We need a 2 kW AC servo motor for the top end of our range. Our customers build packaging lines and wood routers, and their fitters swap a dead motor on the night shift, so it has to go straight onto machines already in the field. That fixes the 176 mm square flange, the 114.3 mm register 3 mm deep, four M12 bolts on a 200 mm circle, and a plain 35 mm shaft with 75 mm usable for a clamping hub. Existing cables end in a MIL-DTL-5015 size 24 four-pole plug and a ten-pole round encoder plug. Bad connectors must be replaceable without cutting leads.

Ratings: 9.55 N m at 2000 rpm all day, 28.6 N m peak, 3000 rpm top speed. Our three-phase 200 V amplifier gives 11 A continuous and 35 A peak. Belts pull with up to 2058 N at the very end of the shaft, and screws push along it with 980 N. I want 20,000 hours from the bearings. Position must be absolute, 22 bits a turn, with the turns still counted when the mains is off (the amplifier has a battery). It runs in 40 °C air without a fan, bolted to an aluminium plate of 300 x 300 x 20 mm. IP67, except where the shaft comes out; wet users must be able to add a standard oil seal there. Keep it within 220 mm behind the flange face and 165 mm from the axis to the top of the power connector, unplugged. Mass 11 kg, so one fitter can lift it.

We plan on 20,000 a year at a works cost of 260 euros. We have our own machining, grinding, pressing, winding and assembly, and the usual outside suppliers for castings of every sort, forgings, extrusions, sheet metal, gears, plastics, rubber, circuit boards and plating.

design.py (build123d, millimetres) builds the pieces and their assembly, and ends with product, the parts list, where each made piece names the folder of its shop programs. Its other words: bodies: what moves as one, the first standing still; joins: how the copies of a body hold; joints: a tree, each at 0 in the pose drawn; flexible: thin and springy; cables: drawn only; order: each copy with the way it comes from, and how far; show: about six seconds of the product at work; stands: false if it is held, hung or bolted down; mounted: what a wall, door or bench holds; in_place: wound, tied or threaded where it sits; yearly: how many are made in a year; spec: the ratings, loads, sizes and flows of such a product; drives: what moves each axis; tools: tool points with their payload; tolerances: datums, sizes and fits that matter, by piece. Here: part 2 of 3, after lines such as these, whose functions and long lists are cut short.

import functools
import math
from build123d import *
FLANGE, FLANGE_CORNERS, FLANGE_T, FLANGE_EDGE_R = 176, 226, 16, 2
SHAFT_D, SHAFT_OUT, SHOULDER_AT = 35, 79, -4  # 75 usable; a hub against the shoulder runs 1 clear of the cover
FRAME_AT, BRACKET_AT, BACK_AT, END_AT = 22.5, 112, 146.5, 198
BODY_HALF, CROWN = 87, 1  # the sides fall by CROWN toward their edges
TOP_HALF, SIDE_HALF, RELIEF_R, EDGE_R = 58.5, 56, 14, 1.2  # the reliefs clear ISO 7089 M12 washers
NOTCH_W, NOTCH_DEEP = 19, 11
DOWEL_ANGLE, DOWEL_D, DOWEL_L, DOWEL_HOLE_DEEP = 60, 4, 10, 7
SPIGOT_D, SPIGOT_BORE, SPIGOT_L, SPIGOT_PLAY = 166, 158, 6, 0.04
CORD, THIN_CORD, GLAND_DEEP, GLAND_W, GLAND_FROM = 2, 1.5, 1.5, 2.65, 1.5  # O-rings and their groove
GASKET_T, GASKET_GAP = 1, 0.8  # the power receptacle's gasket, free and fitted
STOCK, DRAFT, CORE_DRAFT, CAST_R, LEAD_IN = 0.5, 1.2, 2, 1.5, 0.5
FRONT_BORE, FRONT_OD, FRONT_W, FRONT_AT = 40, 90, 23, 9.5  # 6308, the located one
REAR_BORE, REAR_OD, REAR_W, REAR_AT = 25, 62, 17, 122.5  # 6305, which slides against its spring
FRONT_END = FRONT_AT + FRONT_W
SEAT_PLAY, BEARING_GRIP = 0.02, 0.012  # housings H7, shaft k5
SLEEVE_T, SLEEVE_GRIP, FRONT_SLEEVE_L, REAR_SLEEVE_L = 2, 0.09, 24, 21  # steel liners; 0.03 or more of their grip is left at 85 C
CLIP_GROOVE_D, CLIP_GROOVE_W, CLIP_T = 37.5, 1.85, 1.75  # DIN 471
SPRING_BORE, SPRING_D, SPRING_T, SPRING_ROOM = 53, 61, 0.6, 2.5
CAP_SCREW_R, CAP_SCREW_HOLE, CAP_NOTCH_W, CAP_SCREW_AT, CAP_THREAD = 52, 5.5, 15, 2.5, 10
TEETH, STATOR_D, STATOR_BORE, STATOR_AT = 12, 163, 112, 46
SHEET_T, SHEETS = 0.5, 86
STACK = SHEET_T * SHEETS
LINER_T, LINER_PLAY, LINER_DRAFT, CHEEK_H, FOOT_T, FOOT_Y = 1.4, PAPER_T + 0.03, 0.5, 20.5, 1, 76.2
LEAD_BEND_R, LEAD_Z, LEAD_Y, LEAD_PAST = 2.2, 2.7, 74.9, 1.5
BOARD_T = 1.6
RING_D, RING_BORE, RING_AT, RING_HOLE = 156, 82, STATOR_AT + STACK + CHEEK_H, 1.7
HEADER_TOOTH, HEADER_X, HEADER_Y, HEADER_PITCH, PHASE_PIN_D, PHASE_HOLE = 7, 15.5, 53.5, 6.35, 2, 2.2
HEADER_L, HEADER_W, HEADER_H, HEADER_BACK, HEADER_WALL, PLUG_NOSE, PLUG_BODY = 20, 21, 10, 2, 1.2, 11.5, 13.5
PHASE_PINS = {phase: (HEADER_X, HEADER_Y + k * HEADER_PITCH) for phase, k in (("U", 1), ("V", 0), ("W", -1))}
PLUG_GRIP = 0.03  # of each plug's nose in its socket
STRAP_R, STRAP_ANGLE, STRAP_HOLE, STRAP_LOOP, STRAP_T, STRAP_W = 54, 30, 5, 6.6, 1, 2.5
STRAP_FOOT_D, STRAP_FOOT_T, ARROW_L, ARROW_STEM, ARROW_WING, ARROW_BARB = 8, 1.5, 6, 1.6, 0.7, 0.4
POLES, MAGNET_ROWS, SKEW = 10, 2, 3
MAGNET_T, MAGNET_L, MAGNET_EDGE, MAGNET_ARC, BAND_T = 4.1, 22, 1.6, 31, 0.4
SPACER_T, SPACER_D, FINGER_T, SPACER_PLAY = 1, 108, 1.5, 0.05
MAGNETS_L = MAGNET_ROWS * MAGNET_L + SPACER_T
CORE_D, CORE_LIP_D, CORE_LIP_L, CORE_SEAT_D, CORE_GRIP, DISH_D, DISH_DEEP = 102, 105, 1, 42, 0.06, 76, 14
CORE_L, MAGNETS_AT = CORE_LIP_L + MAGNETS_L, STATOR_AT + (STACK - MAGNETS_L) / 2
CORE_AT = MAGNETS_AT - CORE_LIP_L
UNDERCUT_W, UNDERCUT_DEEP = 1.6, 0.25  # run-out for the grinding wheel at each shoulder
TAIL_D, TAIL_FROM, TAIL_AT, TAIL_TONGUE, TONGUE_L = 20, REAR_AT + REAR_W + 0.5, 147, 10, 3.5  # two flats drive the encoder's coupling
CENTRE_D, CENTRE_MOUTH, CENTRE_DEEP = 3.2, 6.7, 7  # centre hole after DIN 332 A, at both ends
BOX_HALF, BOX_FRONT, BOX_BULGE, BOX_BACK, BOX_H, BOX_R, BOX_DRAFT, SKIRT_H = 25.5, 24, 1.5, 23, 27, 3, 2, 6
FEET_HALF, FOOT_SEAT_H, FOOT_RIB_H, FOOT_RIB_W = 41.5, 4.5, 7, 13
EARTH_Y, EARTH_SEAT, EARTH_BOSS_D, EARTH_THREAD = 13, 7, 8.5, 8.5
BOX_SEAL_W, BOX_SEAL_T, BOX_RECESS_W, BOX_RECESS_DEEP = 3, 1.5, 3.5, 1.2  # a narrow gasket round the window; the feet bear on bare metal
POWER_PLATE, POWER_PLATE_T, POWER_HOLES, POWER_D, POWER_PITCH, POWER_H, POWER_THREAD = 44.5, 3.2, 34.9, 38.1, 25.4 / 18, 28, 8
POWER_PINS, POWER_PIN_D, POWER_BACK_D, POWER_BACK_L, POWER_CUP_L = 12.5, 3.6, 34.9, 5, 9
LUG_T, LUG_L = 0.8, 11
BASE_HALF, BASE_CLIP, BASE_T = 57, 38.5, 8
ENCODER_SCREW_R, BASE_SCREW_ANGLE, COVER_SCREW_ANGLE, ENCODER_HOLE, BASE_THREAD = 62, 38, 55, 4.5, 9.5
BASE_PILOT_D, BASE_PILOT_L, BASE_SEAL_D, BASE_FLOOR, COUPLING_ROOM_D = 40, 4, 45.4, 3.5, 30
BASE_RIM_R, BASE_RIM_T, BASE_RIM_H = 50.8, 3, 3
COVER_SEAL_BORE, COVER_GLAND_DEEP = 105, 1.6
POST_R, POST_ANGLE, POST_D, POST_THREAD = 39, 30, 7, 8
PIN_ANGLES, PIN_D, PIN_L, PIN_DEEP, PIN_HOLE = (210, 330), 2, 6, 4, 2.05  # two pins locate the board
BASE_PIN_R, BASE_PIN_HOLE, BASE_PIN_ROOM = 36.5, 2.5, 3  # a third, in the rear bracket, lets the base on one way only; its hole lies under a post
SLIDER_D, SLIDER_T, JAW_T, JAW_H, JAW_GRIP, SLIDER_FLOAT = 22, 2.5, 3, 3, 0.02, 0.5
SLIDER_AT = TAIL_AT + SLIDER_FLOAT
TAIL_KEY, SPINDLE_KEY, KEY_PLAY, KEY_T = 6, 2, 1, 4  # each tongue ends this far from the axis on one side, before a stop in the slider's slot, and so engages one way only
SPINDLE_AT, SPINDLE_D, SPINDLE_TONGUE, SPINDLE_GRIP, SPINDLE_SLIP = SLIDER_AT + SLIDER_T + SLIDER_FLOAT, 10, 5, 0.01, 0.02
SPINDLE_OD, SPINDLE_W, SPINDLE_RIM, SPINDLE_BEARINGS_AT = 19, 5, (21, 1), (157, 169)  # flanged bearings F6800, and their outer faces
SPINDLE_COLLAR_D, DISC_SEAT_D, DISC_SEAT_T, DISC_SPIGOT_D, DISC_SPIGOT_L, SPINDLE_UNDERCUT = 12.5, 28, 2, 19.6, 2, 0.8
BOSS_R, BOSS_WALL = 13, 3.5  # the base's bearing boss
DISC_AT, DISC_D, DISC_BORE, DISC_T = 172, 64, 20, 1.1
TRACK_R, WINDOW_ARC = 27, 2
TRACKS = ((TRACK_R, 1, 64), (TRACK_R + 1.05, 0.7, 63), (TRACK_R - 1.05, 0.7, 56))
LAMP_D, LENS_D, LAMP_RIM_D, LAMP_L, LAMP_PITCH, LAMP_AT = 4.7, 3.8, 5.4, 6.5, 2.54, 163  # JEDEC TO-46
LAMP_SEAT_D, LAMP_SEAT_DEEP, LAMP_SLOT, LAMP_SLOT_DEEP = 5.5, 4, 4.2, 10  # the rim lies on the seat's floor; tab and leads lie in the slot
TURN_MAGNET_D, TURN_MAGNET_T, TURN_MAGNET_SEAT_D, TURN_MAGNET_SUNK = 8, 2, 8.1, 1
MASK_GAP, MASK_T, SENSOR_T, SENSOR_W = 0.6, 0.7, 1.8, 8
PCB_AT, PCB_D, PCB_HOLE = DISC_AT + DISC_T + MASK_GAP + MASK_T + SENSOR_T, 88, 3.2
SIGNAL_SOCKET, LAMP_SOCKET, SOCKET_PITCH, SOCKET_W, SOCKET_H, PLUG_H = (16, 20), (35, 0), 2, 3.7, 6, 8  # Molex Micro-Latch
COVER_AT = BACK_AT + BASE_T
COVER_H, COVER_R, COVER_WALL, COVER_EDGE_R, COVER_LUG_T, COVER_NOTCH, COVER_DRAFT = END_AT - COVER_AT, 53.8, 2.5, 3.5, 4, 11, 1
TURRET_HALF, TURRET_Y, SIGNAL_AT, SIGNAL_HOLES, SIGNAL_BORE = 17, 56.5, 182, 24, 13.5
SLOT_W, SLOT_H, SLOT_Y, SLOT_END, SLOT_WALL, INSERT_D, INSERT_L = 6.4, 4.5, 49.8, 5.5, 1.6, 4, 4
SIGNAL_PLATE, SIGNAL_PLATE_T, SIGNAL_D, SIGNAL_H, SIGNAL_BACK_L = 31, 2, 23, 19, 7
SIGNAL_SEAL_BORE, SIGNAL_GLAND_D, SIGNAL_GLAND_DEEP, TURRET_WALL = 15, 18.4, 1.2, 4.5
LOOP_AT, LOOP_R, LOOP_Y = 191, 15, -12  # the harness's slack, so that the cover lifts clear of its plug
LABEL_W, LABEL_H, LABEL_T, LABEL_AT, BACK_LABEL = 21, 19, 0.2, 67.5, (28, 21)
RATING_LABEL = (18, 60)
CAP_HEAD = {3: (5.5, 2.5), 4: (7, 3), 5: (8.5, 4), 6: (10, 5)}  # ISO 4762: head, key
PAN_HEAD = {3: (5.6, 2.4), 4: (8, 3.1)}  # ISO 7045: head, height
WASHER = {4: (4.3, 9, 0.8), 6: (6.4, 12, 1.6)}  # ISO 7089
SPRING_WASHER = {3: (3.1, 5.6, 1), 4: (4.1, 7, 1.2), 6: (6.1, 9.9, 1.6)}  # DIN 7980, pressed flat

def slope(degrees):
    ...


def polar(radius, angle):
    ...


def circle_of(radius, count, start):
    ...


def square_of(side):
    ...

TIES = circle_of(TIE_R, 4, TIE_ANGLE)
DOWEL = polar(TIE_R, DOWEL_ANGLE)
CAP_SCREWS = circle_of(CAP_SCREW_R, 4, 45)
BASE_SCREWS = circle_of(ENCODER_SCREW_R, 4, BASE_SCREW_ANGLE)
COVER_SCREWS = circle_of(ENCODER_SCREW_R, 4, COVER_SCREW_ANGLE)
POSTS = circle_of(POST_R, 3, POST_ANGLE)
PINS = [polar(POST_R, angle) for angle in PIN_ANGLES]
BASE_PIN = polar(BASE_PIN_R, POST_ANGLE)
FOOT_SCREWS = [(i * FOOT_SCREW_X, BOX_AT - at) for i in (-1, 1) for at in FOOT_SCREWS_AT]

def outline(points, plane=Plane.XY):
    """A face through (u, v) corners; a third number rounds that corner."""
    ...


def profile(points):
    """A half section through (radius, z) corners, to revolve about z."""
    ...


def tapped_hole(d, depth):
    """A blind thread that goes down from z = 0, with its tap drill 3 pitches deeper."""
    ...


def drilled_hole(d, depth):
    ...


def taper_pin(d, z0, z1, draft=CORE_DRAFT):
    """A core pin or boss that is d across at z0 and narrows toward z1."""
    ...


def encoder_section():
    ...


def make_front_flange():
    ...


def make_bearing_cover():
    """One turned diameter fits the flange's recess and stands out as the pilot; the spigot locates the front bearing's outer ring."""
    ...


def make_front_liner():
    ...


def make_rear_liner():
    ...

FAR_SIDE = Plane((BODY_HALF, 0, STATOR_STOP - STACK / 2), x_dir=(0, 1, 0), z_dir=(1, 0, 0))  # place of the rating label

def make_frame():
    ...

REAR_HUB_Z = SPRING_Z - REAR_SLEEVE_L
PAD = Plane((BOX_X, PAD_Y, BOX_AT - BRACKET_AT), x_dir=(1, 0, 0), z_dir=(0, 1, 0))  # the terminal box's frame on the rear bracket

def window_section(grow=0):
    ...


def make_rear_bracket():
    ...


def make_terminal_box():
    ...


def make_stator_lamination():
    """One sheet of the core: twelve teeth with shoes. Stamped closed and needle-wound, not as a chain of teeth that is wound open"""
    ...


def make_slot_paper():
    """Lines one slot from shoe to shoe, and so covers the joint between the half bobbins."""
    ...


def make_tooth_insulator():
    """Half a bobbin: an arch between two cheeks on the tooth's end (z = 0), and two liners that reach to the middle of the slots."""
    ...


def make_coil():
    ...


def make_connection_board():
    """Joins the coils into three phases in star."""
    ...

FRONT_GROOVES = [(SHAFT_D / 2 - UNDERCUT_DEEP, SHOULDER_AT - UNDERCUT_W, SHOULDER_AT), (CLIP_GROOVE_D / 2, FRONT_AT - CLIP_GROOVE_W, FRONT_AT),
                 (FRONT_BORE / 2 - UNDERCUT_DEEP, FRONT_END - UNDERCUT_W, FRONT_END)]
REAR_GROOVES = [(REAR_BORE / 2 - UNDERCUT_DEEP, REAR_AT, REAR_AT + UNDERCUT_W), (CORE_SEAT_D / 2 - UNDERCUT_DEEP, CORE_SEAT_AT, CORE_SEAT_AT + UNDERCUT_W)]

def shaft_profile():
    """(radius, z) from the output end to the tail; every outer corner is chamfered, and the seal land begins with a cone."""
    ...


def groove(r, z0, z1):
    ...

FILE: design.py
def flats(width, end, way):
    """What is milled away beside a tongue of that width across x, which ends at z = end and points along way."""
    return [outline([(s * x, end - way * z) for x, z in ((width / 2, TONGUE_L), (15, TONGUE_L), (15, 0), (width / 2, 0))], Plane.XZ) for s in (1, -1)]


def make_shaft():
    cone = (CENTRE_MOUTH - CENTRE_D) / 2 / slope(30)
    centre = [(0, CENTRE_DEEP + CENTRE_D / 2 / slope(59)), (CENTRE_D / 2, CENTRE_DEEP), (CENTRE_D / 2, cone), (CENTRE_MOUTH / 2, 0)]
    with BuildPart() as p:
        revolve(profile([*[(r, z - SHAFT_OUT) for r, z in centre], *shaft_profile(), *[(r, TAIL_AT - z) for r, z in centre[::-1]]]), Axis.Z)
        for sizes in FRONT_GROOVES + REAR_GROOVES:
            revolve(groove(*sizes), Axis.Z, mode=Mode.SUBTRACT)
        for flat in flats(TAIL_TONGUE, TAIL_AT, 1):
            extrude(flat, TAIL_D, both=True, mode=Mode.SUBTRACT)
        with Locations((0, TAIL_KEY, TAIL_AT)):
            Box(TAIL_D, TAIL_D, 2 * TONGUE_L, align=(Align.CENTER, Align.MIN, Align.CENTER), mode=Mode.SUBTRACT)
    return p.part


CORE_DISH = [(DISH_D / 2 + 2, 0), (DISH_D / 2, DISH_DEEP), (CORE_SEAT_D / 2 + 1, DISH_DEEP), (CORE_SEAT_D / 2, DISH_DEEP + 1)]
CORE_OUTSIDE = [(CORE_D / 2 - 0.3, CORE_L), (CORE_D / 2, CORE_L - 0.3), (CORE_D / 2, CORE_LIP_L), (CORE_LIP_D / 2, CORE_LIP_L), (CORE_LIP_D / 2, 0)]


def make_rotor_core():
    """Shrunk on the shaft; a lip stops the magnets and their spacer, and the dished faces take the balancing putty"""
    with BuildPart() as p:
        revolve(profile([*CORE_OUTSIDE, *CORE_DISH, *[(r, CORE_L - z) for r, z in CORE_DISH[::-1]]]), Axis.Z)
    return p.part


def make_magnet_spacer():
    """A ring between the two rows of magnets, with a finger in each gap of either row: it sets their pitch and their skew"""
    r0, r1 = CORE_D / 2 + SPACER_PLAY, CORE_D / 2 + FINGER_T
    half = (360 / POLES - MAGNET_ARC) / 2 - math.degrees(SPACER_PLAY / r0)
    with BuildPart() as p:
        add(make_ring(2 * r0, SPACER_D, SPACER_T))
        for root, way, turn in ((0, -1, 0), (SPACER_T, 1, SKEW)):
            with BuildSketch(Plane.XY.offset(root)):
                with PolarLocations(0, POLES, 180 / POLES + turn):
                    Polygon((r0, -r0 * slope(half)), (r1, -r1 * slope(half)), (r1, r1 * slope(half)), (r0, r0 * slope(half)), align=None)
            extrude(amount=way * MAGNET_L, taper=LINER_DRAFT)
    return p.part


def make_magnet():
    """A bread-loaf segment: thin edges make the field a sine"""
    r, half = CORE_D / 2, MAGNET_ARC / 2
    with BuildPart() as p:
        with BuildSketch():
            with BuildLine():
                ThreePointArc(polar(r, -half), (r, 0), polar(r, half))
                Line(polar(r, half), polar(r + MAGNET_EDGE, half))
                ThreePointArc(polar(r + MAGNET_EDGE, half), (r + MAGNET_T, 0), polar(r + MAGNET_EDGE, -half))
                Line(polar(r + MAGNET_EDGE, -half), polar(r, -half))
            make_face()
        extrude(amount=MAGNET_L)
    return p.part


def make_ring(bore, outside, length):
    with BuildPart() as p:
        with BuildSketch():
            Circle(outside / 2)
            Circle(bore / 2, mode=Mode.SUBTRACT)
        extrude(amount=length)
    return p.part


def make_magnet_band():
    return make_ring(CORE_D + 2 * MAGNET_T, CORE_D + 2 * (MAGNET_T + BAND_T), MAGNETS_L)


# ================================================================ Encoder

BASE_PILOT_R = BASE_PILOT_D / 2 - 0.015
BASE_FRONT_CUT = [(BASE_PILOT_R - LEAD_IN, -BASE_PILOT_L), (BASE_PILOT_R, LEAD_IN - BASE_PILOT_L), (BASE_PILOT_R, 0), (BASE_HALF + 15, 0)]
POST_TOP, LAMP_TOP = PCB_AT - BACK_AT, LAMP_AT + LAMP_SEAT_DEEP - BACK_AT
BOSS_FRONT, BOSS_BACK, BOSS_BORE_R = SPINDLE_BEARINGS_AT[0] + SPINDLE_RIM[1] - BACK_AT, SPINDLE_BEARINGS_AT[1] - SPINDLE_RIM[1] - BACK_AT, (SPINDLE_OD + SEAT_PLAY) / 2
BOSS_BORE = [(BOSS_R - 1, BOSS_FRONT), (BOSS_BORE_R + 0.3, BOSS_FRONT), (BOSS_BORE_R, BOSS_FRONT + 0.3), (BOSS_BORE_R, BOSS_BACK + 1)]


@functools.cache
def base_casting():
    """The encoder's base as cast, with a boss for the spindle's bearings, posts for the board and a holder for the lamp; the die parts at its front."""
    face, end, rim, top = -STOCK, -BASE_PILOT_L - STOCK, BASE_RIM_R - BASE_RIM_T, BASE_T + BASE_RIM_H
    with BuildPart() as p:
        with BuildSketch(Plane.XY.offset(face)):
            add(encoder_section())
        extrude(amount=BASE_T - face, taper=CORE_DRAFT)
        # All within the cover
        revolve(profile([(0, BASE_T), (BASE_RIM_R, BASE_T), (BASE_RIM_R - 0.2, top, 0.8), (0, top)]), Axis.Z)
        revolve(profile([(0, top), (rim, top), (rim - 0.4, BASE_FLOOR, CAST_R), (0, BASE_FLOOR)]), Axis.Z, mode=Mode.SUBTRACT)
        near, far, floor = (COVER_SEAL_BORE + CORD - GLAND_W) / 2, (COVER_SEAL_BORE + CORD + GLAND_W) / 2, BASE_T - COVER_GLAND_DEEP
        revolve(profile([(near - 0.1, BASE_T), (near, floor), (far, floor), (far + 0.1, BASE_T)]), Axis.Z, mode=Mode.SUBTRACT)  # groove for the cover's O-ring
        # Pilot and boss, hollow for the coupling
        room, roof, bore = COUPLING_ROOM_D / 2, BOSS_FRONT - STOCK, BOSS_BORE_R - STOCK
        revolve(profile([(0, end), (BASE_PILOT_R + STOCK, end), (BASE_PILOT_R + STOCK + 0.2, face), (room + BOSS_WALL, BASE_FLOOR), (room + BOSS_WALL - 0.5, roof + BOSS_WALL, CAST_R),
                         (BOSS_R + 0.3, roof + BOSS_WALL, CAST_R), (BOSS_R, BOSS_BACK + STOCK), (0, BOSS_BACK + STOCK)]), Axis.Z)
        revolve(profile([(0, end), (room + 0.3, end), (room - 0.4, roof, CAST_R), (bore, roof), (bore - 0.5, BOSS_BACK + STOCK), (0, BOSS_BACK + STOCK)]), Axis.Z, mode=Mode.SUBTRACT)
        with Locations(*POSTS, *PINS):
            add(taper_pin(POST_D + 1.3, BASE_FLOOR, POST_TOP + STOCK, 1.5))
        with Locations((TRACK_R, 0)):
            add(taper_pin(LAMP_SEAT_D + 5, BASE_FLOOR, LAMP_TOP))
        with BuildSketch(Plane.XY.offset(LAMP_TOP)):
            with Locations((TRACK_R + 5, 0)):
                SlotCenterToCenter(10, LAMP_SLOT)
        extrude(amount=-LAMP_SLOT_DEEP, taper=CORE_DRAFT, mode=Mode.SUBTRACT)
        with Locations(*BASE_SCREWS):
            add(taper_pin(ENCODER_HOLE + 0.7, face, BASE_T, 2.5), mode=Mode.SUBTRACT)
    return p.part


def make_encoder_base():
    with BuildPart() as p:
        add(base_casting())
        revolve(profile([(0, -BASE_PILOT_L), *BASE_FRONT_CUT, (BASE_HALF + 15, -10), (0, -10)]), Axis.Z, mode=Mode.SUBTRACT)
        split(bisect_by=Plane.XY.offset(POST_TOP), keep=Keep.BOTTOM)
        with Locations(*[(x, y, POST_TOP) for x, y in POSTS]):
            add(tapped_hole(3, POST_THREAD), mode=Mode.SUBTRACT)
        with Locations(*COVER_SCREWS):
            Hole(4 / 2)
        with Locations(*[(x, y, POST_TOP) for x, y in PINS]):
            add(drilled_hole(PIN_D, PIN_DEEP + 1), mode=Mode.SUBTRACT)
        with Locations(Location((*BASE_PIN, 0), (180, 0, 0))):
            add(drilled_hole(BASE_PIN_HOLE, BASE_PIN_ROOM), mode=Mode.SUBTRACT)
        with Locations((TRACK_R, 0, LAMP_TOP)):
            Hole(LAMP_SEAT_D / 2, LAMP_SEAT_DEEP)
        revolve(profile([(0, 0), (BOSS_R - 1, 0), *BOSS_BORE[:-1], (BOSS_BORE_R, BOSS_BACK - 0.3), (BOSS_BORE_R + 0.3, BOSS_BACK), (BOSS_R + 1, BOSS_BACK), (BOSS_R + 1, POST_TOP), (0, POST_TOP)]),
                Axis.Z, mode=Mode.SUBTRACT)
    return p.part


def make_coupling_slider():
    """The Oldham coupling's middle: a pair of jaws on either face, at right angles, that grip the two tongues without play; a stop between each pair lets its tongue in one way only"""
    with BuildPart() as p:
        add(taper_pin(SLIDER_D, 0, SLIDER_T, 1))
        for root, way, tongue, key, turn in ((0, -1, TAIL_TONGUE, TAIL_KEY, 0), (SLIDER_T, 1, SPINDLE_TONGUE, SPINDLE_KEY, 90)):
            with BuildSketch(Plane.XY.offset(root)):
                Rectangle(tongue + 2 * JAW_T, SLIDER_D, turn)
                Rectangle(tongue - JAW_GRIP, SLIDER_D + 1, turn, mode=Mode.SUBTRACT)
                with Locations(Rot(0, 0, turn) * Pos(0, key + KEY_PLAY, 0)):
                    Rectangle(tongue + JAW_T, KEY_T, align=(Align.CENTER, Align.MIN))
                Circle(SLIDER_D / 2 - 0.5, mode=Mode.INTERSECT)
            extrude(amount=way * JAW_H)
        chamfer([e for e in p.edges().filter_by(GeomType.LINE) if abs(e.center().Z - SLIDER_T / 2) > JAW_H], LEAD_IN)
    return p.part


PRESS_FROM = SPINDLE_BEARINGS_AT[1] - SPINDLE_W - 1
# The front bearing is bonded on its journal and the rear one is pressed on: diameter, from, to
JOURNALS = [(SPINDLE_D - SPINDLE_SLIP, SPINDLE_AT, PRESS_FROM), (SPINDLE_D + SPINDLE_GRIP, PRESS_FROM, SPINDLE_BEARINGS_AT[1])]
JOURNAL_RELIEF = (SPINDLE_D / 2 - UNDERCUT_DEEP, SPINDLE_BEARINGS_AT[1] - SPINDLE_UNDERCUT, SPINDLE_BEARINGS_AT[1])
SPINDLE_HEAD = [(SPINDLE_COLLAR_D / 2, SPINDLE_BEARINGS_AT[1]), (SPINDLE_COLLAR_D / 2, DISC_AT - DISC_SEAT_T), (DISC_SEAT_D / 2, DISC_AT - DISC_SEAT_T), (DISC_SEAT_D / 2, DISC_AT),
                (DISC_SPIGOT_D / 2, DISC_AT), (DISC_SPIGOT_D / 2, DISC_AT + DISC_SPIGOT_L - LEAD_IN), (DISC_SPIGOT_D / 2 - LEAD_IN, DISC_AT + DISC_SPIGOT_L)]
DISC_RELIEF = (DISC_SPIGOT_D / 2 - UNDERCUT_DEEP, DISC_AT, DISC_AT + SPINDLE_UNDERCUT)


def make_encoder_spindle():
    """Carries the code disc and the turn magnet. Stainless 420 grows nearly as glass does (10.3 and 8.5 ppm a kelvin); an undercut lets the disc lie flat"""
    (front, _, _), (rear, _, shoulder), end = *JOURNALS, DISC_AT + DISC_SPIGOT_L
    with BuildPart() as p:
        revolve(profile([(0, SPINDLE_AT), (front / 2 - LEAD_IN, SPINDLE_AT), (front / 2, SPINDLE_AT + LEAD_IN), (front / 2, PRESS_FROM - LEAD_IN), (rear / 2, PRESS_FROM),
                         (rear / 2, shoulder), *SPINDLE_HEAD, (0, end)]), Axis.Z)
        for sizes in (JOURNAL_RELIEF, DISC_RELIEF):
            revolve(groove(*sizes), Axis.Z, mode=Mode.SUBTRACT)
        for flat in flats(SPINDLE_TONGUE, SPINDLE_AT, -1):
            extrude(flat, SPINDLE_D, both=True, mode=Mode.SUBTRACT)
        with Locations((0, SPINDLE_KEY, SPINDLE_AT)):
            Box(SPINDLE_D, SPINDLE_D, 2 * TONGUE_L, align=(Align.CENTER, Align.MIN, Align.CENTER), mode=Mode.SUBTRACT)
        with Locations((0, 0, end)):
            Hole(TURN_MAGNET_SEAT_D / 2, TURN_MAGNET_SUNK)
    return p.part


def make_code_disc():
    with BuildPart() as p:
        add(make_ring(DISC_BORE, DISC_D, DISC_T))
        with BuildSketch(Plane.XY.offset(DISC_T)):
            for radius, length, lines in TRACKS:
                with PolarLocations(radius, lines):
                    Rectangle(length, math.pi * radius / lines)
        extrude(amount=-0.1, mode=Mode.SUBTRACT)
    return p.part


def make_encoder_mask():
    """One window over each track; their sine and cosine gratings are left out"""
    with BuildPart() as p:
        add(make_tile(SENSOR_W - 1, MASK_T))
        with BuildSketch():
            for radius, length, _ in TRACKS:
                with Locations((radius - TRACK_R, 0)):
                    Rectangle(length, WINDOW_ARC)
        extrude(amount=0.1, mode=Mode.SUBTRACT)
    return p.part


def make_encoder_board():
    with BuildPart() as p:
        with BuildSketch():
            Circle(PCB_D / 2)
            for places, d in ((POSTS, PCB_HOLE), (PINS, PIN_HOLE)):
                with Locations(*places):
                    Circle(d / 2, mode=Mode.SUBTRACT)
        extrude(amount=BOARD_T)
    return p.part


def make_tile(side, thickness):
    with BuildPart() as p:
        Box(side, side, thickness, align=(Align.CENTER, Align.CENTER, Align.MIN))
    return p.part


def make_lamp():
    """A TO-46 can with its rim, index tab, lens and the stubs of its leads."""
    rim, can = 0.4, LAMP_L - 1.5
    with BuildPart() as p:
        revolve(profile([(0, 0), (LAMP_RIM_D / 2, 0), (LAMP_RIM_D / 2, rim), (LAMP_D / 2, rim), (LAMP_D / 2, can), (LENS_D / 2, can), (LENS_D / 2, LAMP_L, 1.4), (0, LAMP_L)]), Axis.Z)
        Box(LAMP_RIM_D / 2 + 1, 1, rim, align=(Align.MIN, Align.CENTER, Align.MIN))
        with GridLocations(0, LAMP_PITCH, 1, 2):
            Cylinder(0.25, 1, align=(Align.CENTER, Align.CENTER, Align.MAX))
    return p.part


def plug_section(ways, grip=0):
    """The plug's nose, with the rib that keys it."""
    with BuildSketch() as s:
        Rectangle(ways * SOCKET_PITCH + 0.7 + grip, SOCKET_W - 1.4)
        with Locations((0, SOCKET_W / 2 - 0.5)):
            Rectangle(1.2, 1)
    return s.sketch


def make_socket(ways):
    with BuildPart() as p:
        Box(ways * SOCKET_PITCH + 1.9, SOCKET_W, SOCKET_H, align=(Align.CENTER, Align.CENTER, Align.MIN))
        with BuildSketch(Plane.XY.offset(1.5)):
            add(plug_section(ways))
        extrude(amount=SOCKET_H, mode=Mode.SUBTRACT)
    return p.part


def make_plug(ways):
    with BuildPart() as p:
        with BuildSketch(Plane.XY.offset(1.5)):
            add(plug_section(ways, PLUG_GRIP))
        extrude(amount=SOCKET_H - 1.5)
        with Locations((0, 0, SOCKET_H)):
            Box(ways * SOCKET_PITCH + 1.8, SOCKET_W, PLUG_H - SOCKET_H, align=(Align.CENTER, Align.CENTER, Align.MIN))
    return p.part


TURRET = Plane((0, TURRET_Y, SIGNAL_AT - COVER_AT), x_dir=(1, 0, 0), z_dir=(0, 1, 0))  # the signal receptacle's frame on the encoder's cover


def cover_flange_section():
    """The eight-sided flange of the encoder's cover, notched for the base's screws."""
    with BuildSketch() as s:
        add(encoder_section())
        with PolarLocations(ENCODER_SCREW_R + 5, 4, BASE_SCREW_ANGLE):
            SlotCenterToCenter(10, COVER_NOTCH, mode=Mode.SUBTRACT)
    return s.sketch


def turret_holes():
    with BuildPart() as p:
        with Locations(TURRET):
            add(taper_pin(SIGNAL_BORE + 0.3, 0, -9, 1))
            add(taper_pin(SIGNAL_GLAND_D, 0, -SIGNAL_GLAND_DEEP))
            with Locations(*square_of(SIGNAL_HOLES)):
                Cylinder(INSERT_D / 2, TURRET_Y - SLOT_Y, align=(Align.CENTER, Align.CENTER, Align.MAX))
    return p.part


def cover_room():
    """The inside of the encoder's cover, with two hollow rails under the receptacle's screws"""
    roof, r, lean = COVER_H - COVER_WALL, COVER_R - COVER_WALL, slope(COVER_DRAFT)
    with BuildPart() as p:
        revolve(profile([(0, 0), (r, 0), (r - roof * lean, roof, COVER_EDGE_R - COVER_WALL), (0, roof)]), Axis.Z)
        with BuildSketch():
            with Locations((0, TURRET_Y - TURRET_WALL)):
                Rectangle(SIGNAL_HOLES - SLOT_W - 2 * SLOT_WALL + 0.6, 8, align=(Align.CENTER, Align.MAX))
        extrude(amount=roof, taper=LINER_DRAFT)
        with BuildSketch(Plane.XY.offset(roof)):
            with Locations(*[(s * SIGNAL_HOLES / 2, SLOT_Y + 3) for s in (1, -1)]):
                RectangleRounded(SLOT_W + 2 * SLOT_WALL, SLOT_H + 2 * SLOT_WALL + 6, 1.5)
        extrude(amount=SLOT_END - 2 - roof, taper=LINER_DRAFT, mode=Mode.SUBTRACT)
    return p.part


def cover_slots():
    """Two slots in the cover's back core the rails out."""
    with BuildPart() as p:
        with BuildSketch(Plane.XY.offset(COVER_H)):
            with Locations(*[(s * SIGNAL_HOLES / 2, SLOT_Y) for s in (1, -1)]):
                RectangleRounded(SLOT_W, SLOT_H, 0.7)
        extrude(amount=SLOT_END - COVER_H, taper=LINER_DRAFT)
    return p.part


def make_encoder_cover():
    with BuildPart() as p:
        revolve(profile([(0, 0), (COVER_R, 0), (COVER_R - COVER_H * slope(COVER_DRAFT), COVER_H, COVER_EDGE_R), (0, COVER_H)]), Axis.Z)
        extrude(cover_flange_section(), COVER_LUG_T, taper=COVER_DRAFT)
        with BuildSketch():
            with Locations((0, TURRET_Y - 4)):
                RectangleRounded(2 * TURRET_HALF + 1.6, 18, 2)
        turret = extrude(amount=COVER_H, taper=COVER_DRAFT, mode=Mode.PRIVATE)
        add(split(turret, TURRET, Keep.BOTTOM, mode=Mode.PRIVATE))
        add(cover_room(), mode=Mode.SUBTRACT)
        add(cover_slots(), mode=Mode.SUBTRACT)
        add(turret_holes(), mode=Mode.SUBTRACT)
        with Locations(*COVER_SCREWS):
            add(taper_pin(ENCODER_HOLE + 0.15, 0, COVER_LUG_T, COVER_DRAFT), mode=Mode.SUBTRACT)
    return p.part


# ================================================================ Gaskets

def make_box_gasket():
    inner = (BOX_RECESS_W - BOX_SEAL_W) / 2
    with BuildPart() as p:
        with BuildSketch():
            add(window_section(inner + BOX_SEAL_W))
            add(window_section(inner), mode=Mode.SUBTRACT)
        extrude(amount=BOX_SEAL_T)
    return p.part


def make_power_gasket():
    with BuildPart() as p:
        with BuildSketch():
            RectangleRounded(POWER_PLATE, POWER_PLATE, 3)
            Circle((POWER_BACK_D + 1) / 2, mode=Mode.SUBTRACT)
            with Locations(*square_of(POWER_HOLES)):
                Circle(3.2 / 2, mode=Mode.SUBTRACT)
        extrude(amount=GASKET_T)
    return p.part


# ================================================================ Bought parts

def make_power_receptacle():
    """Box receptacle with four pins: A, B and C carry U, V and W, D is earth."""
    r, mouth = POWER_D / 2, POWER_D / 2 - 2.2
    crests = [POWER_H - 4 - k * POWER_PITCH for k in range(12)]
    thread = [point for z in crests for point in ((r, z + 0.1), (r, z - 0.1), (r - 0.8, z - POWER_PITCH / 2))]
    with BuildPart() as p:
        with BuildSketch():
            RectangleRounded(POWER_PLATE, POWER_PLATE, 3)
            with Locations(*square_of(POWER_HOLES)):
                Circle(3.7 / 2, mode=Mode.SUBTRACT)
        extrude(amount=POWER_PLATE_T)
        revolve(profile([(0, -POWER_BACK_L), (0, 10), (mouth, 10), (mouth, POWER_H), (r - 1.4, POWER_H), (r - 1, POWER_H - 0.4), (r - 1, POWER_H - 3.2), *thread,
                         (r - 0.8, 1), (POWER_BACK_D / 2, 1), (POWER_BACK_D / 2, -POWER_BACK_L)]), Axis.Z)
        with Locations((0, mouth, 10)):
            Box(3, 3, POWER_H - 12, align=(Align.CENTER, Align.CENTER, Align.MIN))  # key
        with Locations(*square_of(POWER_PINS)):
            add(taper_pin(POWER_PIN_D, 10, POWER_H - 5, 0))
            add(taper_pin(POWER_PIN_D + 1, -POWER_BACK_L, -POWER_CUP_L, 0))
    return p.part


HEADER_MOUTH = Plane((HEADER_X + HEADER_BACK - HEADER_L, HEADER_Y, HEADER_H / 2), x_dir=(0, 1, 0), z_dir=(1, 0, 0))


def power_nose(grip=0):
    """The power plug's nose, with a rib off its middle that keys it"""
    with BuildSketch(HEADER_MOUTH) as s:
        Rectangle(HEADER_W - 2 * HEADER_WALL + grip, HEADER_H - 2 * HEADER_WALL)
        with Locations((HEADER_PITCH / 2, HEADER_H / 2 - HEADER_WALL)):
            Rectangle(2, 2 * HEADER_WALL)
    return s.sketch


def make_power_header():
    """Lies flat on the connection board, soldered by three pins"""
    with BuildPart() as p:
        with BuildSketch(HEADER_MOUTH):
            Rectangle(HEADER_W, HEADER_H)
        extrude(amount=HEADER_L)
        extrude(power_nose(), PLUG_NOSE, mode=Mode.SUBTRACT)
        with Locations(*PHASE_PINS.values()):
            Cylinder(PHASE_PIN_D / 2, BOARD_T + LEAD_PAST, align=(Align.CENTER, Align.CENTER, Align.MAX))
    return p.part


def make_power_plug():
    """Crimped on the power receptacle's three phase leads; it passes the terminal box's window. Its latch is left out"""
    with BuildPart() as p:
        extrude(power_nose(PLUG_GRIP), PLUG_NOSE)
        with BuildSketch(HEADER_MOUTH):
            Rectangle(HEADER_W - HEADER_WALL, HEADER_H - HEADER_WALL)
        extrude(amount=-PLUG_BODY)
    return p.part


def make_lead_tie():
    """Its arrowhead snaps through the connection board, and its strap goes round the three phase leads"""
    stem, barb, tip = ARROW_STEM / 2, STRAP_HOLE / 2 + ARROW_BARB, -BOARD_T - ARROW_L
    half = [(stem, tip), (barb, -BOARD_T), (barb - ARROW_WING, -BOARD_T), (stem, tip + ARROW_L / 3), (stem, 0)]
    with BuildPart() as p:
        with BuildSketch(Plane.XZ):
            Polygon(*half, *[(-x, z) for x, z in half[::-1]], align=None)
            with Locations((0, HEADER_H / 2)):
                Circle(STRAP_LOOP / 2 + STRAP_T)
                Circle(STRAP_LOOP / 2, mode=Mode.SUBTRACT)
        extrude(amount=STRAP_W / 2, both=True)
        Cylinder(STRAP_FOOT_D / 2, STRAP_FOOT_T, align=(Align.CENTER, Align.CENTER, Align.MIN))
        Cylinder(STRAP_HOLE / 2 - 0.1, BOARD_T / 2, align=(Align.CENTER, Align.CENTER, Align.MAX))
    return p.part


def make_signal_receptacle():
    """Ten-pin push-pull receptacle."""
    r = SIGNAL_D / 2
    with BuildPart() as p:
        with BuildSketch():
            RectangleRounded(SIGNAL_PLATE, SIGNAL_PLATE, 3)
            with Locations(*square_of(SIGNAL_HOLES)):
                Circle(3.4 / 2, mode=Mode.SUBTRACT)
        extrude(amount=SIGNAL_PLATE_T)
        revolve(profile([(0, -SIGNAL_BACK_L), (0, 8), (r - 3, 8), (r - 3, SIGNAL_H), (r - 1.5, SIGNAL_H), (r, SIGNAL_H - 3), (r, SIGNAL_H - 7), (r - 1.5, SIGNAL_H - 7),
                         (r - 1.5, SIGNAL_H - 10), (r - 0.5, SIGNAL_H - 10), (r - 0.5, 1), (SIGNAL_BORE / 2 - 0.3, 1), (SIGNAL_BORE / 2 - 0.3, -SIGNAL_BACK_L)]), Axis.Z)
        with Locations((0, r - 3, 8)):
            Box(2, 2, SIGNAL_H - 9, align=(Align.CENTER, Align.CENTER, Align.MIN))  # key
        with Locations(*circle_of(4.8, 8, 22.5), *circle_of(1.6, 2, 0)):
            add(taper_pin(1, 8, SIGNAL_H - 4, 0))
    return p.part


def make_earth_lug():
    with BuildPart() as p:
        with BuildSketch():
            Circle(4)
            Rectangle(4, LUG_L - 3, align=(Align.CENTER, Align.MAX))
            Circle(4.3 / 2, mode=Mode.SUBTRACT)
        extrude(amount=LUG_T)
        with BuildSketch(Plane.XZ.offset(LUG_L)):
            with Locations((0, 2.2)):
                Circle(2.1)
        extrude(amount=-5)
    return p.part


def make_warning_label():
    """The hot-surface label's film, without its print."""
    radius = (SIDE_HALF ** 2 + CROWN ** 2) / (2 * CROWN)
    with BuildPart() as p:
        with BuildSketch():
            with BuildLine():
                arcs = [CenterArc((radius - BODY_HALF, 0), r, 179, 2) for r in (radius, radius + LABEL_T)]
                for end in (0, 1):
                    Line(arcs[0] @ end, arcs[1] @ end)
            make_face()
        extrude(amount=LABEL_W, both=True)
        extrude(outline([(-LABEL_H / 2, -LABEL_W / 2 - 1, 1), (LABEL_H / 2 + 1, 0, 1), (-LABEL_H / 2, LABEL_W / 2 + 1, 1)], Plane.YZ), amount=BODY_HALF + 1, both=True, mode=Mode.INTERSECT)
    return p.part


def make_label(size):
    """A flat label's film, without its print."""
    with BuildPart() as p:
        with BuildSketch():
            RectangleRounded(*size, 0.5)
        extrude(amount=LABEL_T)
    return p.part


def race(bore, outside):
    """A ball bearing's pitch radius, ball radius, and the radii of the two rings' shoulders."""
    pitch, ball = (bore + outside) / 4, 0.15 * (outside - bore)
    return pitch, ball, pitch - 0.6 * ball, pitch + 0.6 * ball


def make_outer_ring(bore, outside, width, rim=None):
    """With its raceway and two seals; rim is the diameter and width of a flange at z = 0."""
    pitch, ball, lip, shoulder = race(bore, outside)
    edge = width / 25
    half = [(shoulder, 2.5 * edge), (lip + 0.1, 2.5 * edge), (lip + 0.1, edge), (shoulder + edge, edge), (shoulder + edge, 0), (outside / 2 - edge, 0), (outside / 2, edge)]
    with BuildPart() as p:
        revolve(profile(half + [(r, width - z) for r, z in half[::-1]]), Axis.Z)
        if rim:
            add(make_ring(outside - 2 * edge, *rim))
        with Locations((0, 0, width / 2)):
            Torus(pitch, ball + 0.02, mode=Mode.SUBTRACT)
    return p.part


def make_inner_ring(bore, outside, width):
    """With the nine balls, which are drawn fast to it"""
    pitch, ball, shoulder, _ = race(bore, outside)
    with BuildPart() as p:
        add(make_ring(bore, 2 * shoulder, width))
        chamfer(p.edges().filter_by(GeomType.CIRCLE).group_by(SortBy.RADIUS)[0], width / 25)
        with Locations((0, 0, width / 2)):
            with PolarLocations(pitch, 9):
                Sphere(ball, rotation=(0, 90, 0))
    return p.part


def make_circlip():
    with BuildPart() as p:
        with BuildSketch():
            with Locations((0, -1)):
                Circle(CLIP_GROOVE_D / 2 + 3.4)
            with Locations(*[polar(CLIP_GROOVE_D / 2 + 3, a) for a in (78, 102)]):
                Circle(3)
                Circle(1.25, mode=Mode.SUBTRACT)
            Circle(CLIP_GROOVE_D / 2, mode=Mode.SUBTRACT)
            Rectangle(3, 30, align=(Align.CENTER, Align.MIN), mode=Mode.SUBTRACT)
        extrude(amount=CLIP_T)
    return p.part

def make_wave_spring():
    """Four waves, 4 high when free and 180 N in its room; drawn only 0.2 higher than that room"""
    thick, steps, inner, outer = SPRING_T, 48, SPRING_BORE / 2, SPRING_D / 2
    rise = SPRING_ROOM + 0.2 - thick
    with BuildPart() as p:
        for start in (0, steps // 2):
            sections = []
            for k in range(start, start + steps // 2 + 1):
                z = rise * (1 - math.cos(8 * math.pi * k / steps)) / 2
                sections.append(profile([(inner, z), (outer, z), (outer, z + thick), (inner, z + thick)]).rotate(Axis.Z, 360 * k / steps))
            loft(sections)
    return p.part


def make_o_ring(bore, cord=CORD):
    with BuildPart() as p:
        Torus((bore + cord) / 2, cord / 2)
    return p.part


def make_cap_screw(d, length):
    head, key = CAP_HEAD[d]
    with BuildPart() as p:
        revolve(profile([(0, -length), (0.4 * d, -length), (d / 2, 0.1 * d - length), (d / 2, 0), (head / 2, 0), (head / 2, 0.9 * d), (head / 2 - 0.1 * d, d), (0, d)]), Axis.Z)
        with BuildSketch(Plane.XY.offset(d)):
            RegularPolygon(key / 2, 6, major_radius=False)
        extrude(amount=-0.55 * d, mode=Mode.SUBTRACT)
    return p.part


def make_pan_screw(d, length):
    head, high = PAN_HEAD[d]
    with BuildPart() as p:
        revolve(profile([(0, -length), (0.4 * d, -length), (d / 2, 0.1 * d - length), (d / 2, 0), (head / 2, 0), (head / 2, high, 0.55 * high), (0, high)]), Axis.Z)
        with BuildSketch(Plane.XY.offset(high)):
            Rectangle(d, 0.22 * d)
            Rectangle(0.22 * d, d)
        extrude(amount=-0.55 * high, mode=Mode.SUBTRACT)
    return p.part


def make_insert():
    with BuildPart() as p:
        Cylinder(INSERT_D / 2, INSERT_L, align=(Align.CENTER, Align.CENTER, Align.MAX))
        Hole(3 / 2)
    return p.part


def make_dowel(d, length, edge=None):
    with BuildPart() as p:
        Cylinder(d / 2, length, align=(Align.CENTER, Align.CENTER, Align.MIN))
        chamfer(p.edges().filter_by(GeomType.CIRCLE), edge or d / 10)
    return p.part


# ================================================================ Assembly

MOTOR = Plane((0, 0, FLANGE / 2), x_dir=(0, 1, 0), z_dir=(1, 0, 0)).location


def at(station, x=0, y=0):
    return MOTOR * Pos(x, y, station)


FORWARD = Rot(0, 180, 0)  # a head that faces the shaft's end
BOX = at(BRACKET_AT) * PAD.location
POWER = BOX * Pos(0, 0, BOX_H + GASKET_GAP)
SIGNAL = at(COVER_AT) * TURRET.location
EARTH = BOX * Pos(0, EARTH_Y, EARTH_SEAT)
SIGNAL_HEADER = at(PCB_AT + BOARD_T, *SIGNAL_SOCKET)
LAMP_HEADER = at(PCB_AT + BOARD_T, *LAMP_SOCKET) * Rot(0, 0, 90)
TOOTH_TURNS = [Rot(0, 0, 360 * k / TEETH) for k in range(TEETH)]
HEADER = at(RING_AT + BOARD_T) * TOOTH_TURNS[HEADER_TOOTH]
STRAP = at(RING_AT + BOARD_T, *polar(STRAP_R, STRAP_ANGLE)) * Rot(0, 0, STRAP_ANGLE)
MAGNETS = [at(MAGNETS_AT + row * (MAGNET_L + SPACER_T)) * Rot(0, 0, 360 * k / POLES + row * SKEW) for row in range(MAGNET_ROWS) for k in range(POLES)]
SPINDLE_BEARINGS = [at(SPINDLE_BEARINGS_AT[0]), at(SPINDLE_BEARINGS_AT[1]) * FORWARD]
ON_WASHER = {d: Pos(0, 0, sizes[2]) for d, sizes in WASHER.items()}
ON_SPRING = {d: Pos(0, 0, sizes[2]) for d, sizes in SPRING_WASHER.items()}

if __name__ == "__main__":
    lamination, paper, insulator, coil, magnet = make_stator_lamination(), make_slot_paper(), make_tooth_insulator(), make_coil(), make_magnet()
    washer, spring_washer = {d: make_ring(*sizes) for d, sizes in WASHER.items()}, {d: make_ring(*sizes) for d, sizes in SPRING_WASHER.items()}
    front_tie, rear_tie, cap_screw, m4_screw, power_screw = make_cap_screw(6, 25), make_cap_screw(6, 50), make_cap_screw(5, 12), make_cap_screw(4, 16), make_cap_screw(3, 10)
    foot_screw, cover_screw, board_screw, signal_screw = make_cap_screw(4, 14), make_pan_screw(4, 12), make_pan_screw(3, 8), make_pan_screw(3, 8)
    insert, dowel, board_pin, body_ring = make_insert(), make_dowel(DOWEL_D, DOWEL_L), make_dowel(PIN_D, PIN_L), make_o_ring(SPIGOT_D - 2 * GLAND_DEEP)
    spindle_outer, spindle_inner = make_outer_ring(SPINDLE_D, SPINDLE_OD, SPINDLE_W, SPINDLE_RIM), make_inner_ring(SPINDLE_D, SPINDLE_OD, SPINDLE_W)
    tie_seats = [at(NOTCH_DEEP, *xy) * FORWARD for xy in TIES] + [at(BACK_AT, *xy) for xy in TIES]
    m4_seats = [*[BOX * Pos(*xy, FOOT_SEAT_H) for xy in FOOT_SCREWS], *[at(BACK_AT + BASE_T, *xy) for xy in BASE_SCREWS], *[at(COVER_AT + COVER_LUG_T, *xy) for xy in COVER_SCREWS]]
    m4_locks = [*[seat * ON_WASHER[4] for seat in m4_seats], EARTH * Pos(0, 0, LUG_T)]
    m3_seats = [*[POWER * Pos(*xy, POWER_PLATE_T) for xy in square_of(POWER_HOLES)], *[SIGNAL * Pos(*xy, SIGNAL_PLATE_T) for xy in square_of(SIGNAL_HOLES)]]
    assembly = Compound(children=[
        at(0) * make_front_flange(),  # Front flange-1
        at(0) * make_bearing_cover(),  # Bearing cover-1
        at(FRONT_END - FRONT_SLEEVE_L) * make_front_liner(),  # Front liner-1
        at(FRAME_AT) * make_frame(),  # Frame-1
        at(BRACKET_AT) * make_rear_bracket(),  # Rear bracket-1
        at(BRACKET_AT + REAR_HUB_Z) * make_rear_liner(),  # Rear liner-1
        *[at(STATOR_AT + k * SHEET_T) * lamination for k in range(SHEETS)],  # Stator lamination
        *[at(STATOR_AT) * turn * Rot(0, 0, 180 / TEETH) * paper for turn in TOOTH_TURNS],  # Slot paper
        *[at(STATOR_AT) * turn * FORWARD * insulator for turn in TOOTH_TURNS],  # Tooth insulator
        *[at(STATOR_AT + STACK) * turn * insulator for turn in TOOTH_TURNS],  # Tooth insulator
        *[at(STATOR_AT + STACK / 2) * turn * coil for turn in TOOTH_TURNS],  # Stator coil
        at(RING_AT) * make_connection_board(),  # Connection board-1
        HEADER * make_power_header(),  # Power header-1
        HEADER * make_power_plug(),  # Power plug-1
        STRAP * make_lead_tie(),  # Lead tie-1
        at(0) * make_shaft(),  # Shaft-1
        at(CORE_AT) * make_rotor_core(),  # Rotor core-1
        at(MAGNETS_AT + MAGNET_L) * make_magnet_spacer(),  # Magnet spacer-1
        *[place * magnet for place in MAGNETS],  # Rotor magnet
        at(MAGNETS_AT) * make_magnet_band(),  # Magnet band-1
        at(FRONT_AT) * make_outer_ring(FRONT_BORE, FRONT_OD, FRONT_W),  # Front bearing outer ring-1
        at(FRONT_AT) * make_inner_ring(FRONT_BORE, FRONT_OD, FRONT_W),  # Front bearing inner ring-1
        at(FRONT_AT - CLIP_T) * make_circlip(),  # Circlip-1
        at(REAR_AT) * make_outer_ring(REAR_BORE, REAR_OD, REAR_W),  # Rear bearing outer ring-1
        at(REAR_AT) * make_inner_ring(REAR_BORE, REAR_OD, REAR_W),  # Rear bearing inner ring-1
        at(REAR_AT + REAR_W - 0.1) * make_wave_spring(),  # Wave spring-1
        *[at(face + way * (GLAND_FROM + GLAND_W / 2)) * body_ring for face, way in ((FRAME_AT, 1), (BRACKET_AT, -1))],  # Body O-ring
        *[at(face - DOWEL_L / 2, *DOWEL) * dowel for face in (FRAME_AT, BRACKET_AT)],  # Dowel
        *[seat * washer[6] for seat in tie_seats],  # Washer M6
        *[seat * ON_WASHER[6] * spring_washer[6] for seat in tie_seats],  # Spring washer M6
        *[seat * ON_WASHER[6] * ON_SPRING[6] * front_tie for seat in tie_seats[:4]],  # Flange screw
        *[seat * ON_WASHER[6] * ON_SPRING[6] * rear_tie for seat in tie_seats[4:]],  # Bracket screw
        *[at(CAP_SCREW_AT, *xy) * FORWARD * cap_screw for xy in CAP_SCREWS],  # Retainer screw
        BOX * Pos(0, 0, (BOX_RECESS_DEEP - BOX_SEAL_T) / 2) * make_box_gasket(),  # Box gasket-1
        BOX * make_terminal_box(),  # Terminal box-1
        *[seat * washer[4] for seat in m4_seats],  # Washer M4
        *[seat * spring_washer[4] for seat in m4_locks],  # Spring washer M4
        *[seat * ON_SPRING[4] * foot_screw for seat in m4_locks[:4]],  # Box screw
        EARTH * make_earth_lug(),  # Earth lug-1
        m4_locks[12] * ON_SPRING[4] * make_pan_screw(4, 8),  # Earth screw-1
        BOX * Pos(0, 0, BOX_H + (GASKET_GAP - GASKET_T) / 2) * make_power_gasket(),  # Power gasket-1
        POWER * make_power_receptacle(),  # Power receptacle-1
        *[seat * spring_washer[3] for seat in m3_seats],  # Spring washer M3
        *[seat * ON_SPRING[3] * power_screw for seat in m3_seats[:4]],  # Receptacle screw
        at(BACK_AT - GLAND_DEEP / 2) * make_o_ring(BASE_PILOT_D),  # Encoder O-ring-1
        at(BACK_AT - PIN_DEEP, *BASE_PIN) * make_dowel(PIN_D, PIN_L),  # Base pin-1
        at(BACK_AT) * make_encoder_base(),  # Encoder base-1
        *[seat * ON_SPRING[4] * m4_screw for seat in m4_locks[4:8]],  # Base screw
        at(LAMP_AT, TRACK_R) * make_lamp(),  # Encoder lamp-1
        at(SLIDER_AT) * make_coupling_slider(),  # Coupling slider-1
        at(0) * Rot(0, 0, 90) * make_encoder_spindle(),  # Encoder spindle-1
        *[place * spindle_outer for place in SPINDLE_BEARINGS],  # Spindle bearing outer ring
        *[place * spindle_inner for place in SPINDLE_BEARINGS],  # Spindle bearing inner ring
        at(DISC_AT) * make_code_disc(),  # Code disc-1
        at(DISC_AT + DISC_SPIGOT_L - TURN_MAGNET_SUNK) * make_dowel(TURN_MAGNET_D, TURN_MAGNET_T, 0.2),  # Turn magnet-1
        at(PCB_AT - SENSOR_T - MASK_T, TRACK_R) * make_encoder_mask(),  # Encoder mask-1
        at(PCB_AT - SENSOR_T, TRACK_R) * make_tile(SENSOR_W, SENSOR_T),  # Photo sensor-1
        *[at(PCB_AT - PIN_DEEP, *xy) * board_pin for xy in PINS],  # Board pin
        at(PCB_AT) * make_encoder_board(),  # Encoder board-1
        *[at(PCB_AT + BOARD_T, *xy) * board_screw for xy in POSTS],  # Board screw
        SIGNAL_HEADER * make_socket(6),  # Harness socket-1
        SIGNAL_HEADER * make_plug(6),  # Harness plug-1
        LAMP_HEADER * make_socket(2),  # Lamp socket-1
        LAMP_HEADER * make_plug(2),  # Lamp plug-1
        at(COVER_AT - COVER_GLAND_DEEP / 2) * make_o_ring(COVER_SEAL_BORE),  # Cover O-ring-1
        at(COVER_AT) * make_encoder_cover(),  # Encoder cover-1
        *[seat * ON_SPRING[4] * cover_screw for seat in m4_locks[8:12]],  # Cover screw
        *[SIGNAL * Pos(*xy) * insert for xy in square_of(SIGNAL_HOLES)],  # Insert
        SIGNAL * Pos(0, 0, -SIGNAL_GLAND_DEEP / 2) * make_o_ring(SIGNAL_SEAL_BORE, THIN_CORD),  # Signal O-ring-1
        SIGNAL * make_signal_receptacle(),  # Signal receptacle-1
        *[seat * ON_SPRING[3] * signal_screw for seat in m3_seats[4:]],  # Signal screw
        at(LABEL_AT) * make_warning_label(),  # Warning label-1
        at(END_AT) * make_label(BACK_LABEL),  # Encoder label-1
        at(FRAME_AT) * FAR_SIDE.location * make_label(RATING_LABEL),  # Rating label-1
    ])


def copies(name, first, last=None):
    return [f"{name}-{k}" for k in (range(1, first + 1) if last is None else range(first, last + 1))]


def point(place, *xyz):
    return [round(v, 2) for v in (place * Pos(*xyz)).position]


def heading(place, *xyz):
    return [round(v, 3) for v in ((place * Pos(*xyz)).position - place.position).normalized()]


def wire(d, colour, *stops):
    """A lead through (place, point, direction) stops."""
    return {"d": d, "finish": f"{colour} plastic", "through": [["housing", point(place, *xyz), heading(place, *way)] for place, xyz, way in stops]}


def phase_lead(phase, colour, x, y, depth):
    """From its cup down through the window at (x, y), at depth under the pad into a bend, and round the hub through the tie to the plug. The slack lets the bracket stand 40 off with the tie shut."""
    ring, radius = at(RING_AT + BOARD_T + HEADER_H / 2), math.hypot(PLUG_END, PHASE_PINS[phase][1])
    (across, up), bow = BUNDLE[phase], radius + LEAD_BOW
    return wire(LEAD_D, colour, (POWER, (*CUPS[phase], -POWER_CUP_L), DOWN), (BOX, (x, y, -2), DOWN), (BOX, (x, y, -depth), DOWN), (BOX, (x + 10, y + 1, -depth - 10), (1, 0.1, 0)),
                (ring, (*polar(bow, 60), 0), (*polar(1, -30), 0)), (STRAP, (across, 0, HEADER_H / 2 + up), (0, -1, 0)), (ring, (*polar(radius, -20), 0), (*polar(1, -110), 0)),
                (HEADER, (PLUG_END, PHASE_PINS[phase][1], HEADER_H / 2), (1, 0, 0)))


def earth_lead():
    """From cup D down through the window, round a loop and back up to its lug: the receptacle lifts 80 clear of the box for soldering and for the earth screw."""
    (x0, y0), (x1, y1), turn = (-10.5, -1), (0, -15), -22
    return wire(LEAD_D, "green", (POWER, (*CUPS["earth"], -POWER_CUP_L), DOWN), (BOX, (x0, y0, 0), DOWN), (BOX, (x0, y0, turn), DOWN),
                (BOX, ((x0 + x1) / 2, (y0 + y1) / 2, turn - math.dist((x0, y0), (x1, y1)) / 2), (x1 - x0, y1 - y0, 0)), (BOX, (x1, y1, turn), UP), (BOX, (x1, y1, -1), UP),
                (EARTH, (0, y1 + 10 - EARTH_Y, 2.2), (0, 1, 0)), (EARTH, (0, -LUG_L, 2.2), (0, 1, 0)))


def harness_wire(k, colour):
    """From the signal receptacle in a flat loop under the cover's roof to its plug."""
    off, roof, middle = SOCKET_PITCH * (k - 2.5), at(LOOP_AT), SIGNAL_SOCKET[0] - LOOP_R
    r = LOOP_R + off
    return wire(HARNESS_D, colour, (SIGNAL, (-0.8 * off, 0, -SIGNAL_BACK_L), DOWN), (roof, (middle - r, 15, 0), (0, -1, 0)), (roof, (middle - r, LOOP_Y, 0), (0, -1, 0)),
                (roof, (middle, LOOP_Y - r, 0), (1, 0, 0)), (roof, (middle + r, LOOP_Y, 0), (0, 1, 0)), (roof, (middle + r, SIGNAL_SOCKET[1] - 5, 0), (0, 1, 0)),
                (SIGNAL_HEADER, (off, 0, PLUG_H), DOWN))


def lamp_wire(side, colour):
    """Out through the slot in the lamp's holder and round the board's edge to its plug."""
    lamp, edge = at(LAMP_AT, TRACK_R), PCB_D / 2 + 2.5
    return wire(HARNESS_D, colour, (lamp, (0, side * LAMP_PITCH / 2, -1), DOWN), (lamp, (4, side, -4.8), (1, 0, 0)), (at(LAMP_AT), (edge - 5, side, -4.8), (1, 0, 0)),
                (at(LAMP_AT), (edge, side, 0), UP), (at(PCB_AT + BOARD_T), (edge, side, PLUG_H), UP), (at(PCB_AT + BOARD_T), ((edge + LAMP_SOCKET[0]) / 2, side, PLUG_H + 5.5), (-1, 0, 0)),
                (LAMP_HEADER, (side * SOCKET_PITCH / 2, 0, PLUG_H), DOWN))


def put(names, way, travel):
    return {"put": [names] if isinstance(names, str) else names, "from": way, "travel": travel}


FRONT, BACK, TOP, NEAR, FAR = [-1, 0, 0], [1, 0, 0], [0, 0, 1], [0, -1, 0], [0, 1, 0]
UP, DOWN = (0, 0, 1), (0, 0, -1)
CONTACTS = dict(zip("ADCB", square_of(POWER_PINS)))  # insert 24-22: A, B, C, D clockwise from the key, seen on the mating face
CUPS = {"U": CONTACTS["A"], "V": CONTACTS["B"], "W": CONTACTS["C"], "earth": CONTACTS["D"]}
PLUG_END = HEADER_MOUTH.origin.X - PLUG_BODY
LEAD_D, HARNESS_D = 2.8, 1  # 2 mm2 and 0.14 mm2, fluoropolymer insulated
BUNDLE, LEAD_BOW = dict(zip("UVW", circle_of(0.6 * LEAD_D, 3, -30))), 6  # the phase leads' places in the tie, and how far they bow outward before it
BLACK = "#1c1a1c paint"
STACKED, ROTOR_MAGNETS = copies("Stator lamination", SHEETS), copies("Rotor magnet", POLES * MAGNET_ROWS)
SPINDLE_FRONT, SPINDLE_REAR = ([f"Spindle bearing {ring} ring-{k}" for ring in ("outer", "inner")] for k in (1, 2))

product = {
    "name": "AC servo motor, 2 kW, 176 mm flange",
    "yearly": 20000,
    "pieces": {
        "Front flange": {"folder": "front_flange", "material": "aluminium A356", "finish": "aluminium"},
        "Bearing cover": {"folder": "bearing_cover", "material": "aluminium A380", "finish": "#77757a paint"},
        "Front liner": {"folder": "front_liner", "material": "structural steel S355", "finish": "steel"},
        "Rear liner": {"folder": "rear_liner", "material": "structural steel S355", "finish": "steel"},
        "Frame": {"folder": "frame", "material": "aluminium 6063-T6", "finish": BLACK},  # extruded; its walls are too uneven for a die casting
        "Rear bracket": {"folder": "rear_bracket", "material": "aluminium A356", "finish": BLACK},
        "Terminal box": {"folder": "terminal_box", "material": "aluminium A380", "finish": BLACK},
        "Stator lamination": {"folder": "stator_lamination", "material": "electrical steel M400-50A", "finish": "steel"},
        "Tooth insulator": {"folder": "tooth_insulator", "material": "PPS-GF40", "finish": "#e6dfc8 plastic"},
        "Stator coil": {"folder": "stator_coil", "material": "copper", "finish": "copper", "flexible": True},
        "Connection board": {"folder": "connection_board", "material": "FR4", "finish": "green plastic"},
        "Shaft": {"folder": "shaft", "material": "steel C45", "finish": "steel"},
        "Rotor core": {"folder": "rotor_core", "material": "steel C45", "finish": "steel"},
        "Magnet spacer": {"folder": "magnet_spacer", "material": "PPS-GF40", "finish": "#e6dfc8 plastic"},
        "Encoder base": {"folder": "encoder_base", "material": "aluminium A380", "finish": BLACK},
        "Encoder spindle": {"folder": "encoder_spindle", "material": "stainless steel 420", "finish": "stainless steel"},
        "Coupling slider": {"folder": "coupling_slider", "material": "PPS-GF40", "finish": "#3a3a3a plastic"},  # a sliding grade with PTFE
        "Encoder board": {"folder": "encoder_board", "material": "FR4", "finish": "green plastic"},
        "Encoder cover": {"folder": "encoder_cover", "material": "PBT-GF30 V0", "finish": "#45454b plastic"},
        "Box gasket": {"folder": "box_gasket", "material": "rubber FKM", "finish": "black rubber"},
        "Power gasket": {"folder": "power_gasket", "material": "rubber FKM", "finish": "black rubber"},
        # Bought on the roll; the inserting machine cuts and creases it
        "Slot paper": {"bought": "aramid insulating paper 0.13 x 43, class H", "material": "fabric", "finish": "#e8dfc0 plastic", "grams": 0.4, "flexible": True},
        "Rotor magnet": {"bought": "NdFeB N45SH arc magnet R51 x 4.1 x 22, unmagnetised", "material": "NdFeB", "finish": "nickel", "grams": 15},
        "Magnet band": {"bought": "aramid cord in epoxy, wound 0.4 thick", "material": "fabric", "finish": "#d8c070 plastic", "grams": 8},
        "Front bearing outer ring": {"bought": "ball bearing 6308-2RZ C3 40 x 90 x 23", "material": "bearing steel 100Cr6", "finish": "steel", "grams": 300},
        "Front bearing inner ring": {"bought": "ball bearing 6308-2RZ C3 40 x 90 x 23", "material": "bearing steel 100Cr6", "finish": "steel", "grams": 335},
        "Rear bearing outer ring": {"bought": "ball bearing 6305-2RZ C3 25 x 62 x 17", "material": "bearing steel 100Cr6", "finish": "steel", "grams": 110},
        "Rear bearing inner ring": {"bought": "ball bearing 6305-2RZ C3 25 x 62 x 17", "material": "bearing steel 100Cr6", "finish": "steel", "grams": 120},
        "Spindle bearing outer ring": {"bought": "flanged ball bearing F6800-ZZ C3 10 x 19 x 5", "material": "bearing steel 100Cr6", "finish": "steel", "grams": 3.3},
        "Spindle bearing inner ring": {"bought": "flanged ball bearing F6800-ZZ C3 10 x 19 x 5", "material": "bearing steel 100Cr6", "finish": "steel", "grams": 2.8},
        "Circlip": {"bought": "circlip DIN 471 40 x 1.75", "material": "spring steel", "finish": "blackened steel", "grams": 6, "flexible": True},
        "Wave spring": {"bought": "wave spring washer 53 x 61 x 0.6, four waves, 180 N", "material": "spring steel", "finish": "blackened steel", "grams": 3.4, "flexible": True},
        "Body O-ring": {"bought": "ORING 160x2", "material": "rubber FKM"},  # drawn stretched onto its groove, which it hugs as the spigot enters the frame
        "Encoder O-ring": {"bought": "ORING 40x2", "material": "rubber FKM"},
        "Cover O-ring": {"bought": "ORING 105x2", "material": "rubber FKM"},
        "Signal O-ring": {"bought": "ORING 15x1.5", "material": "rubber FKM"},
        "Dowel": {"bought": "ISO2338 4x10"},
        "Board pin": {"bought": "ISO2338 2x6"},
        "Base pin": {"bought": "ISO2338 2x6"},
        "Washer M6": {"bought": "ISO7089 M6"},
        "Washer M4": {"bought": "ISO7089 M4"},
        "Spring washer M6": {"bought": "spring lock washer DIN 7980 M6", "material": "spring steel", "finish": "zinc steel", "grams": 0.6},
        "Spring washer M4": {"bought": "spring lock washer DIN 7980 M4", "material": "spring steel", "finish": "zinc steel", "grams": 0.2},
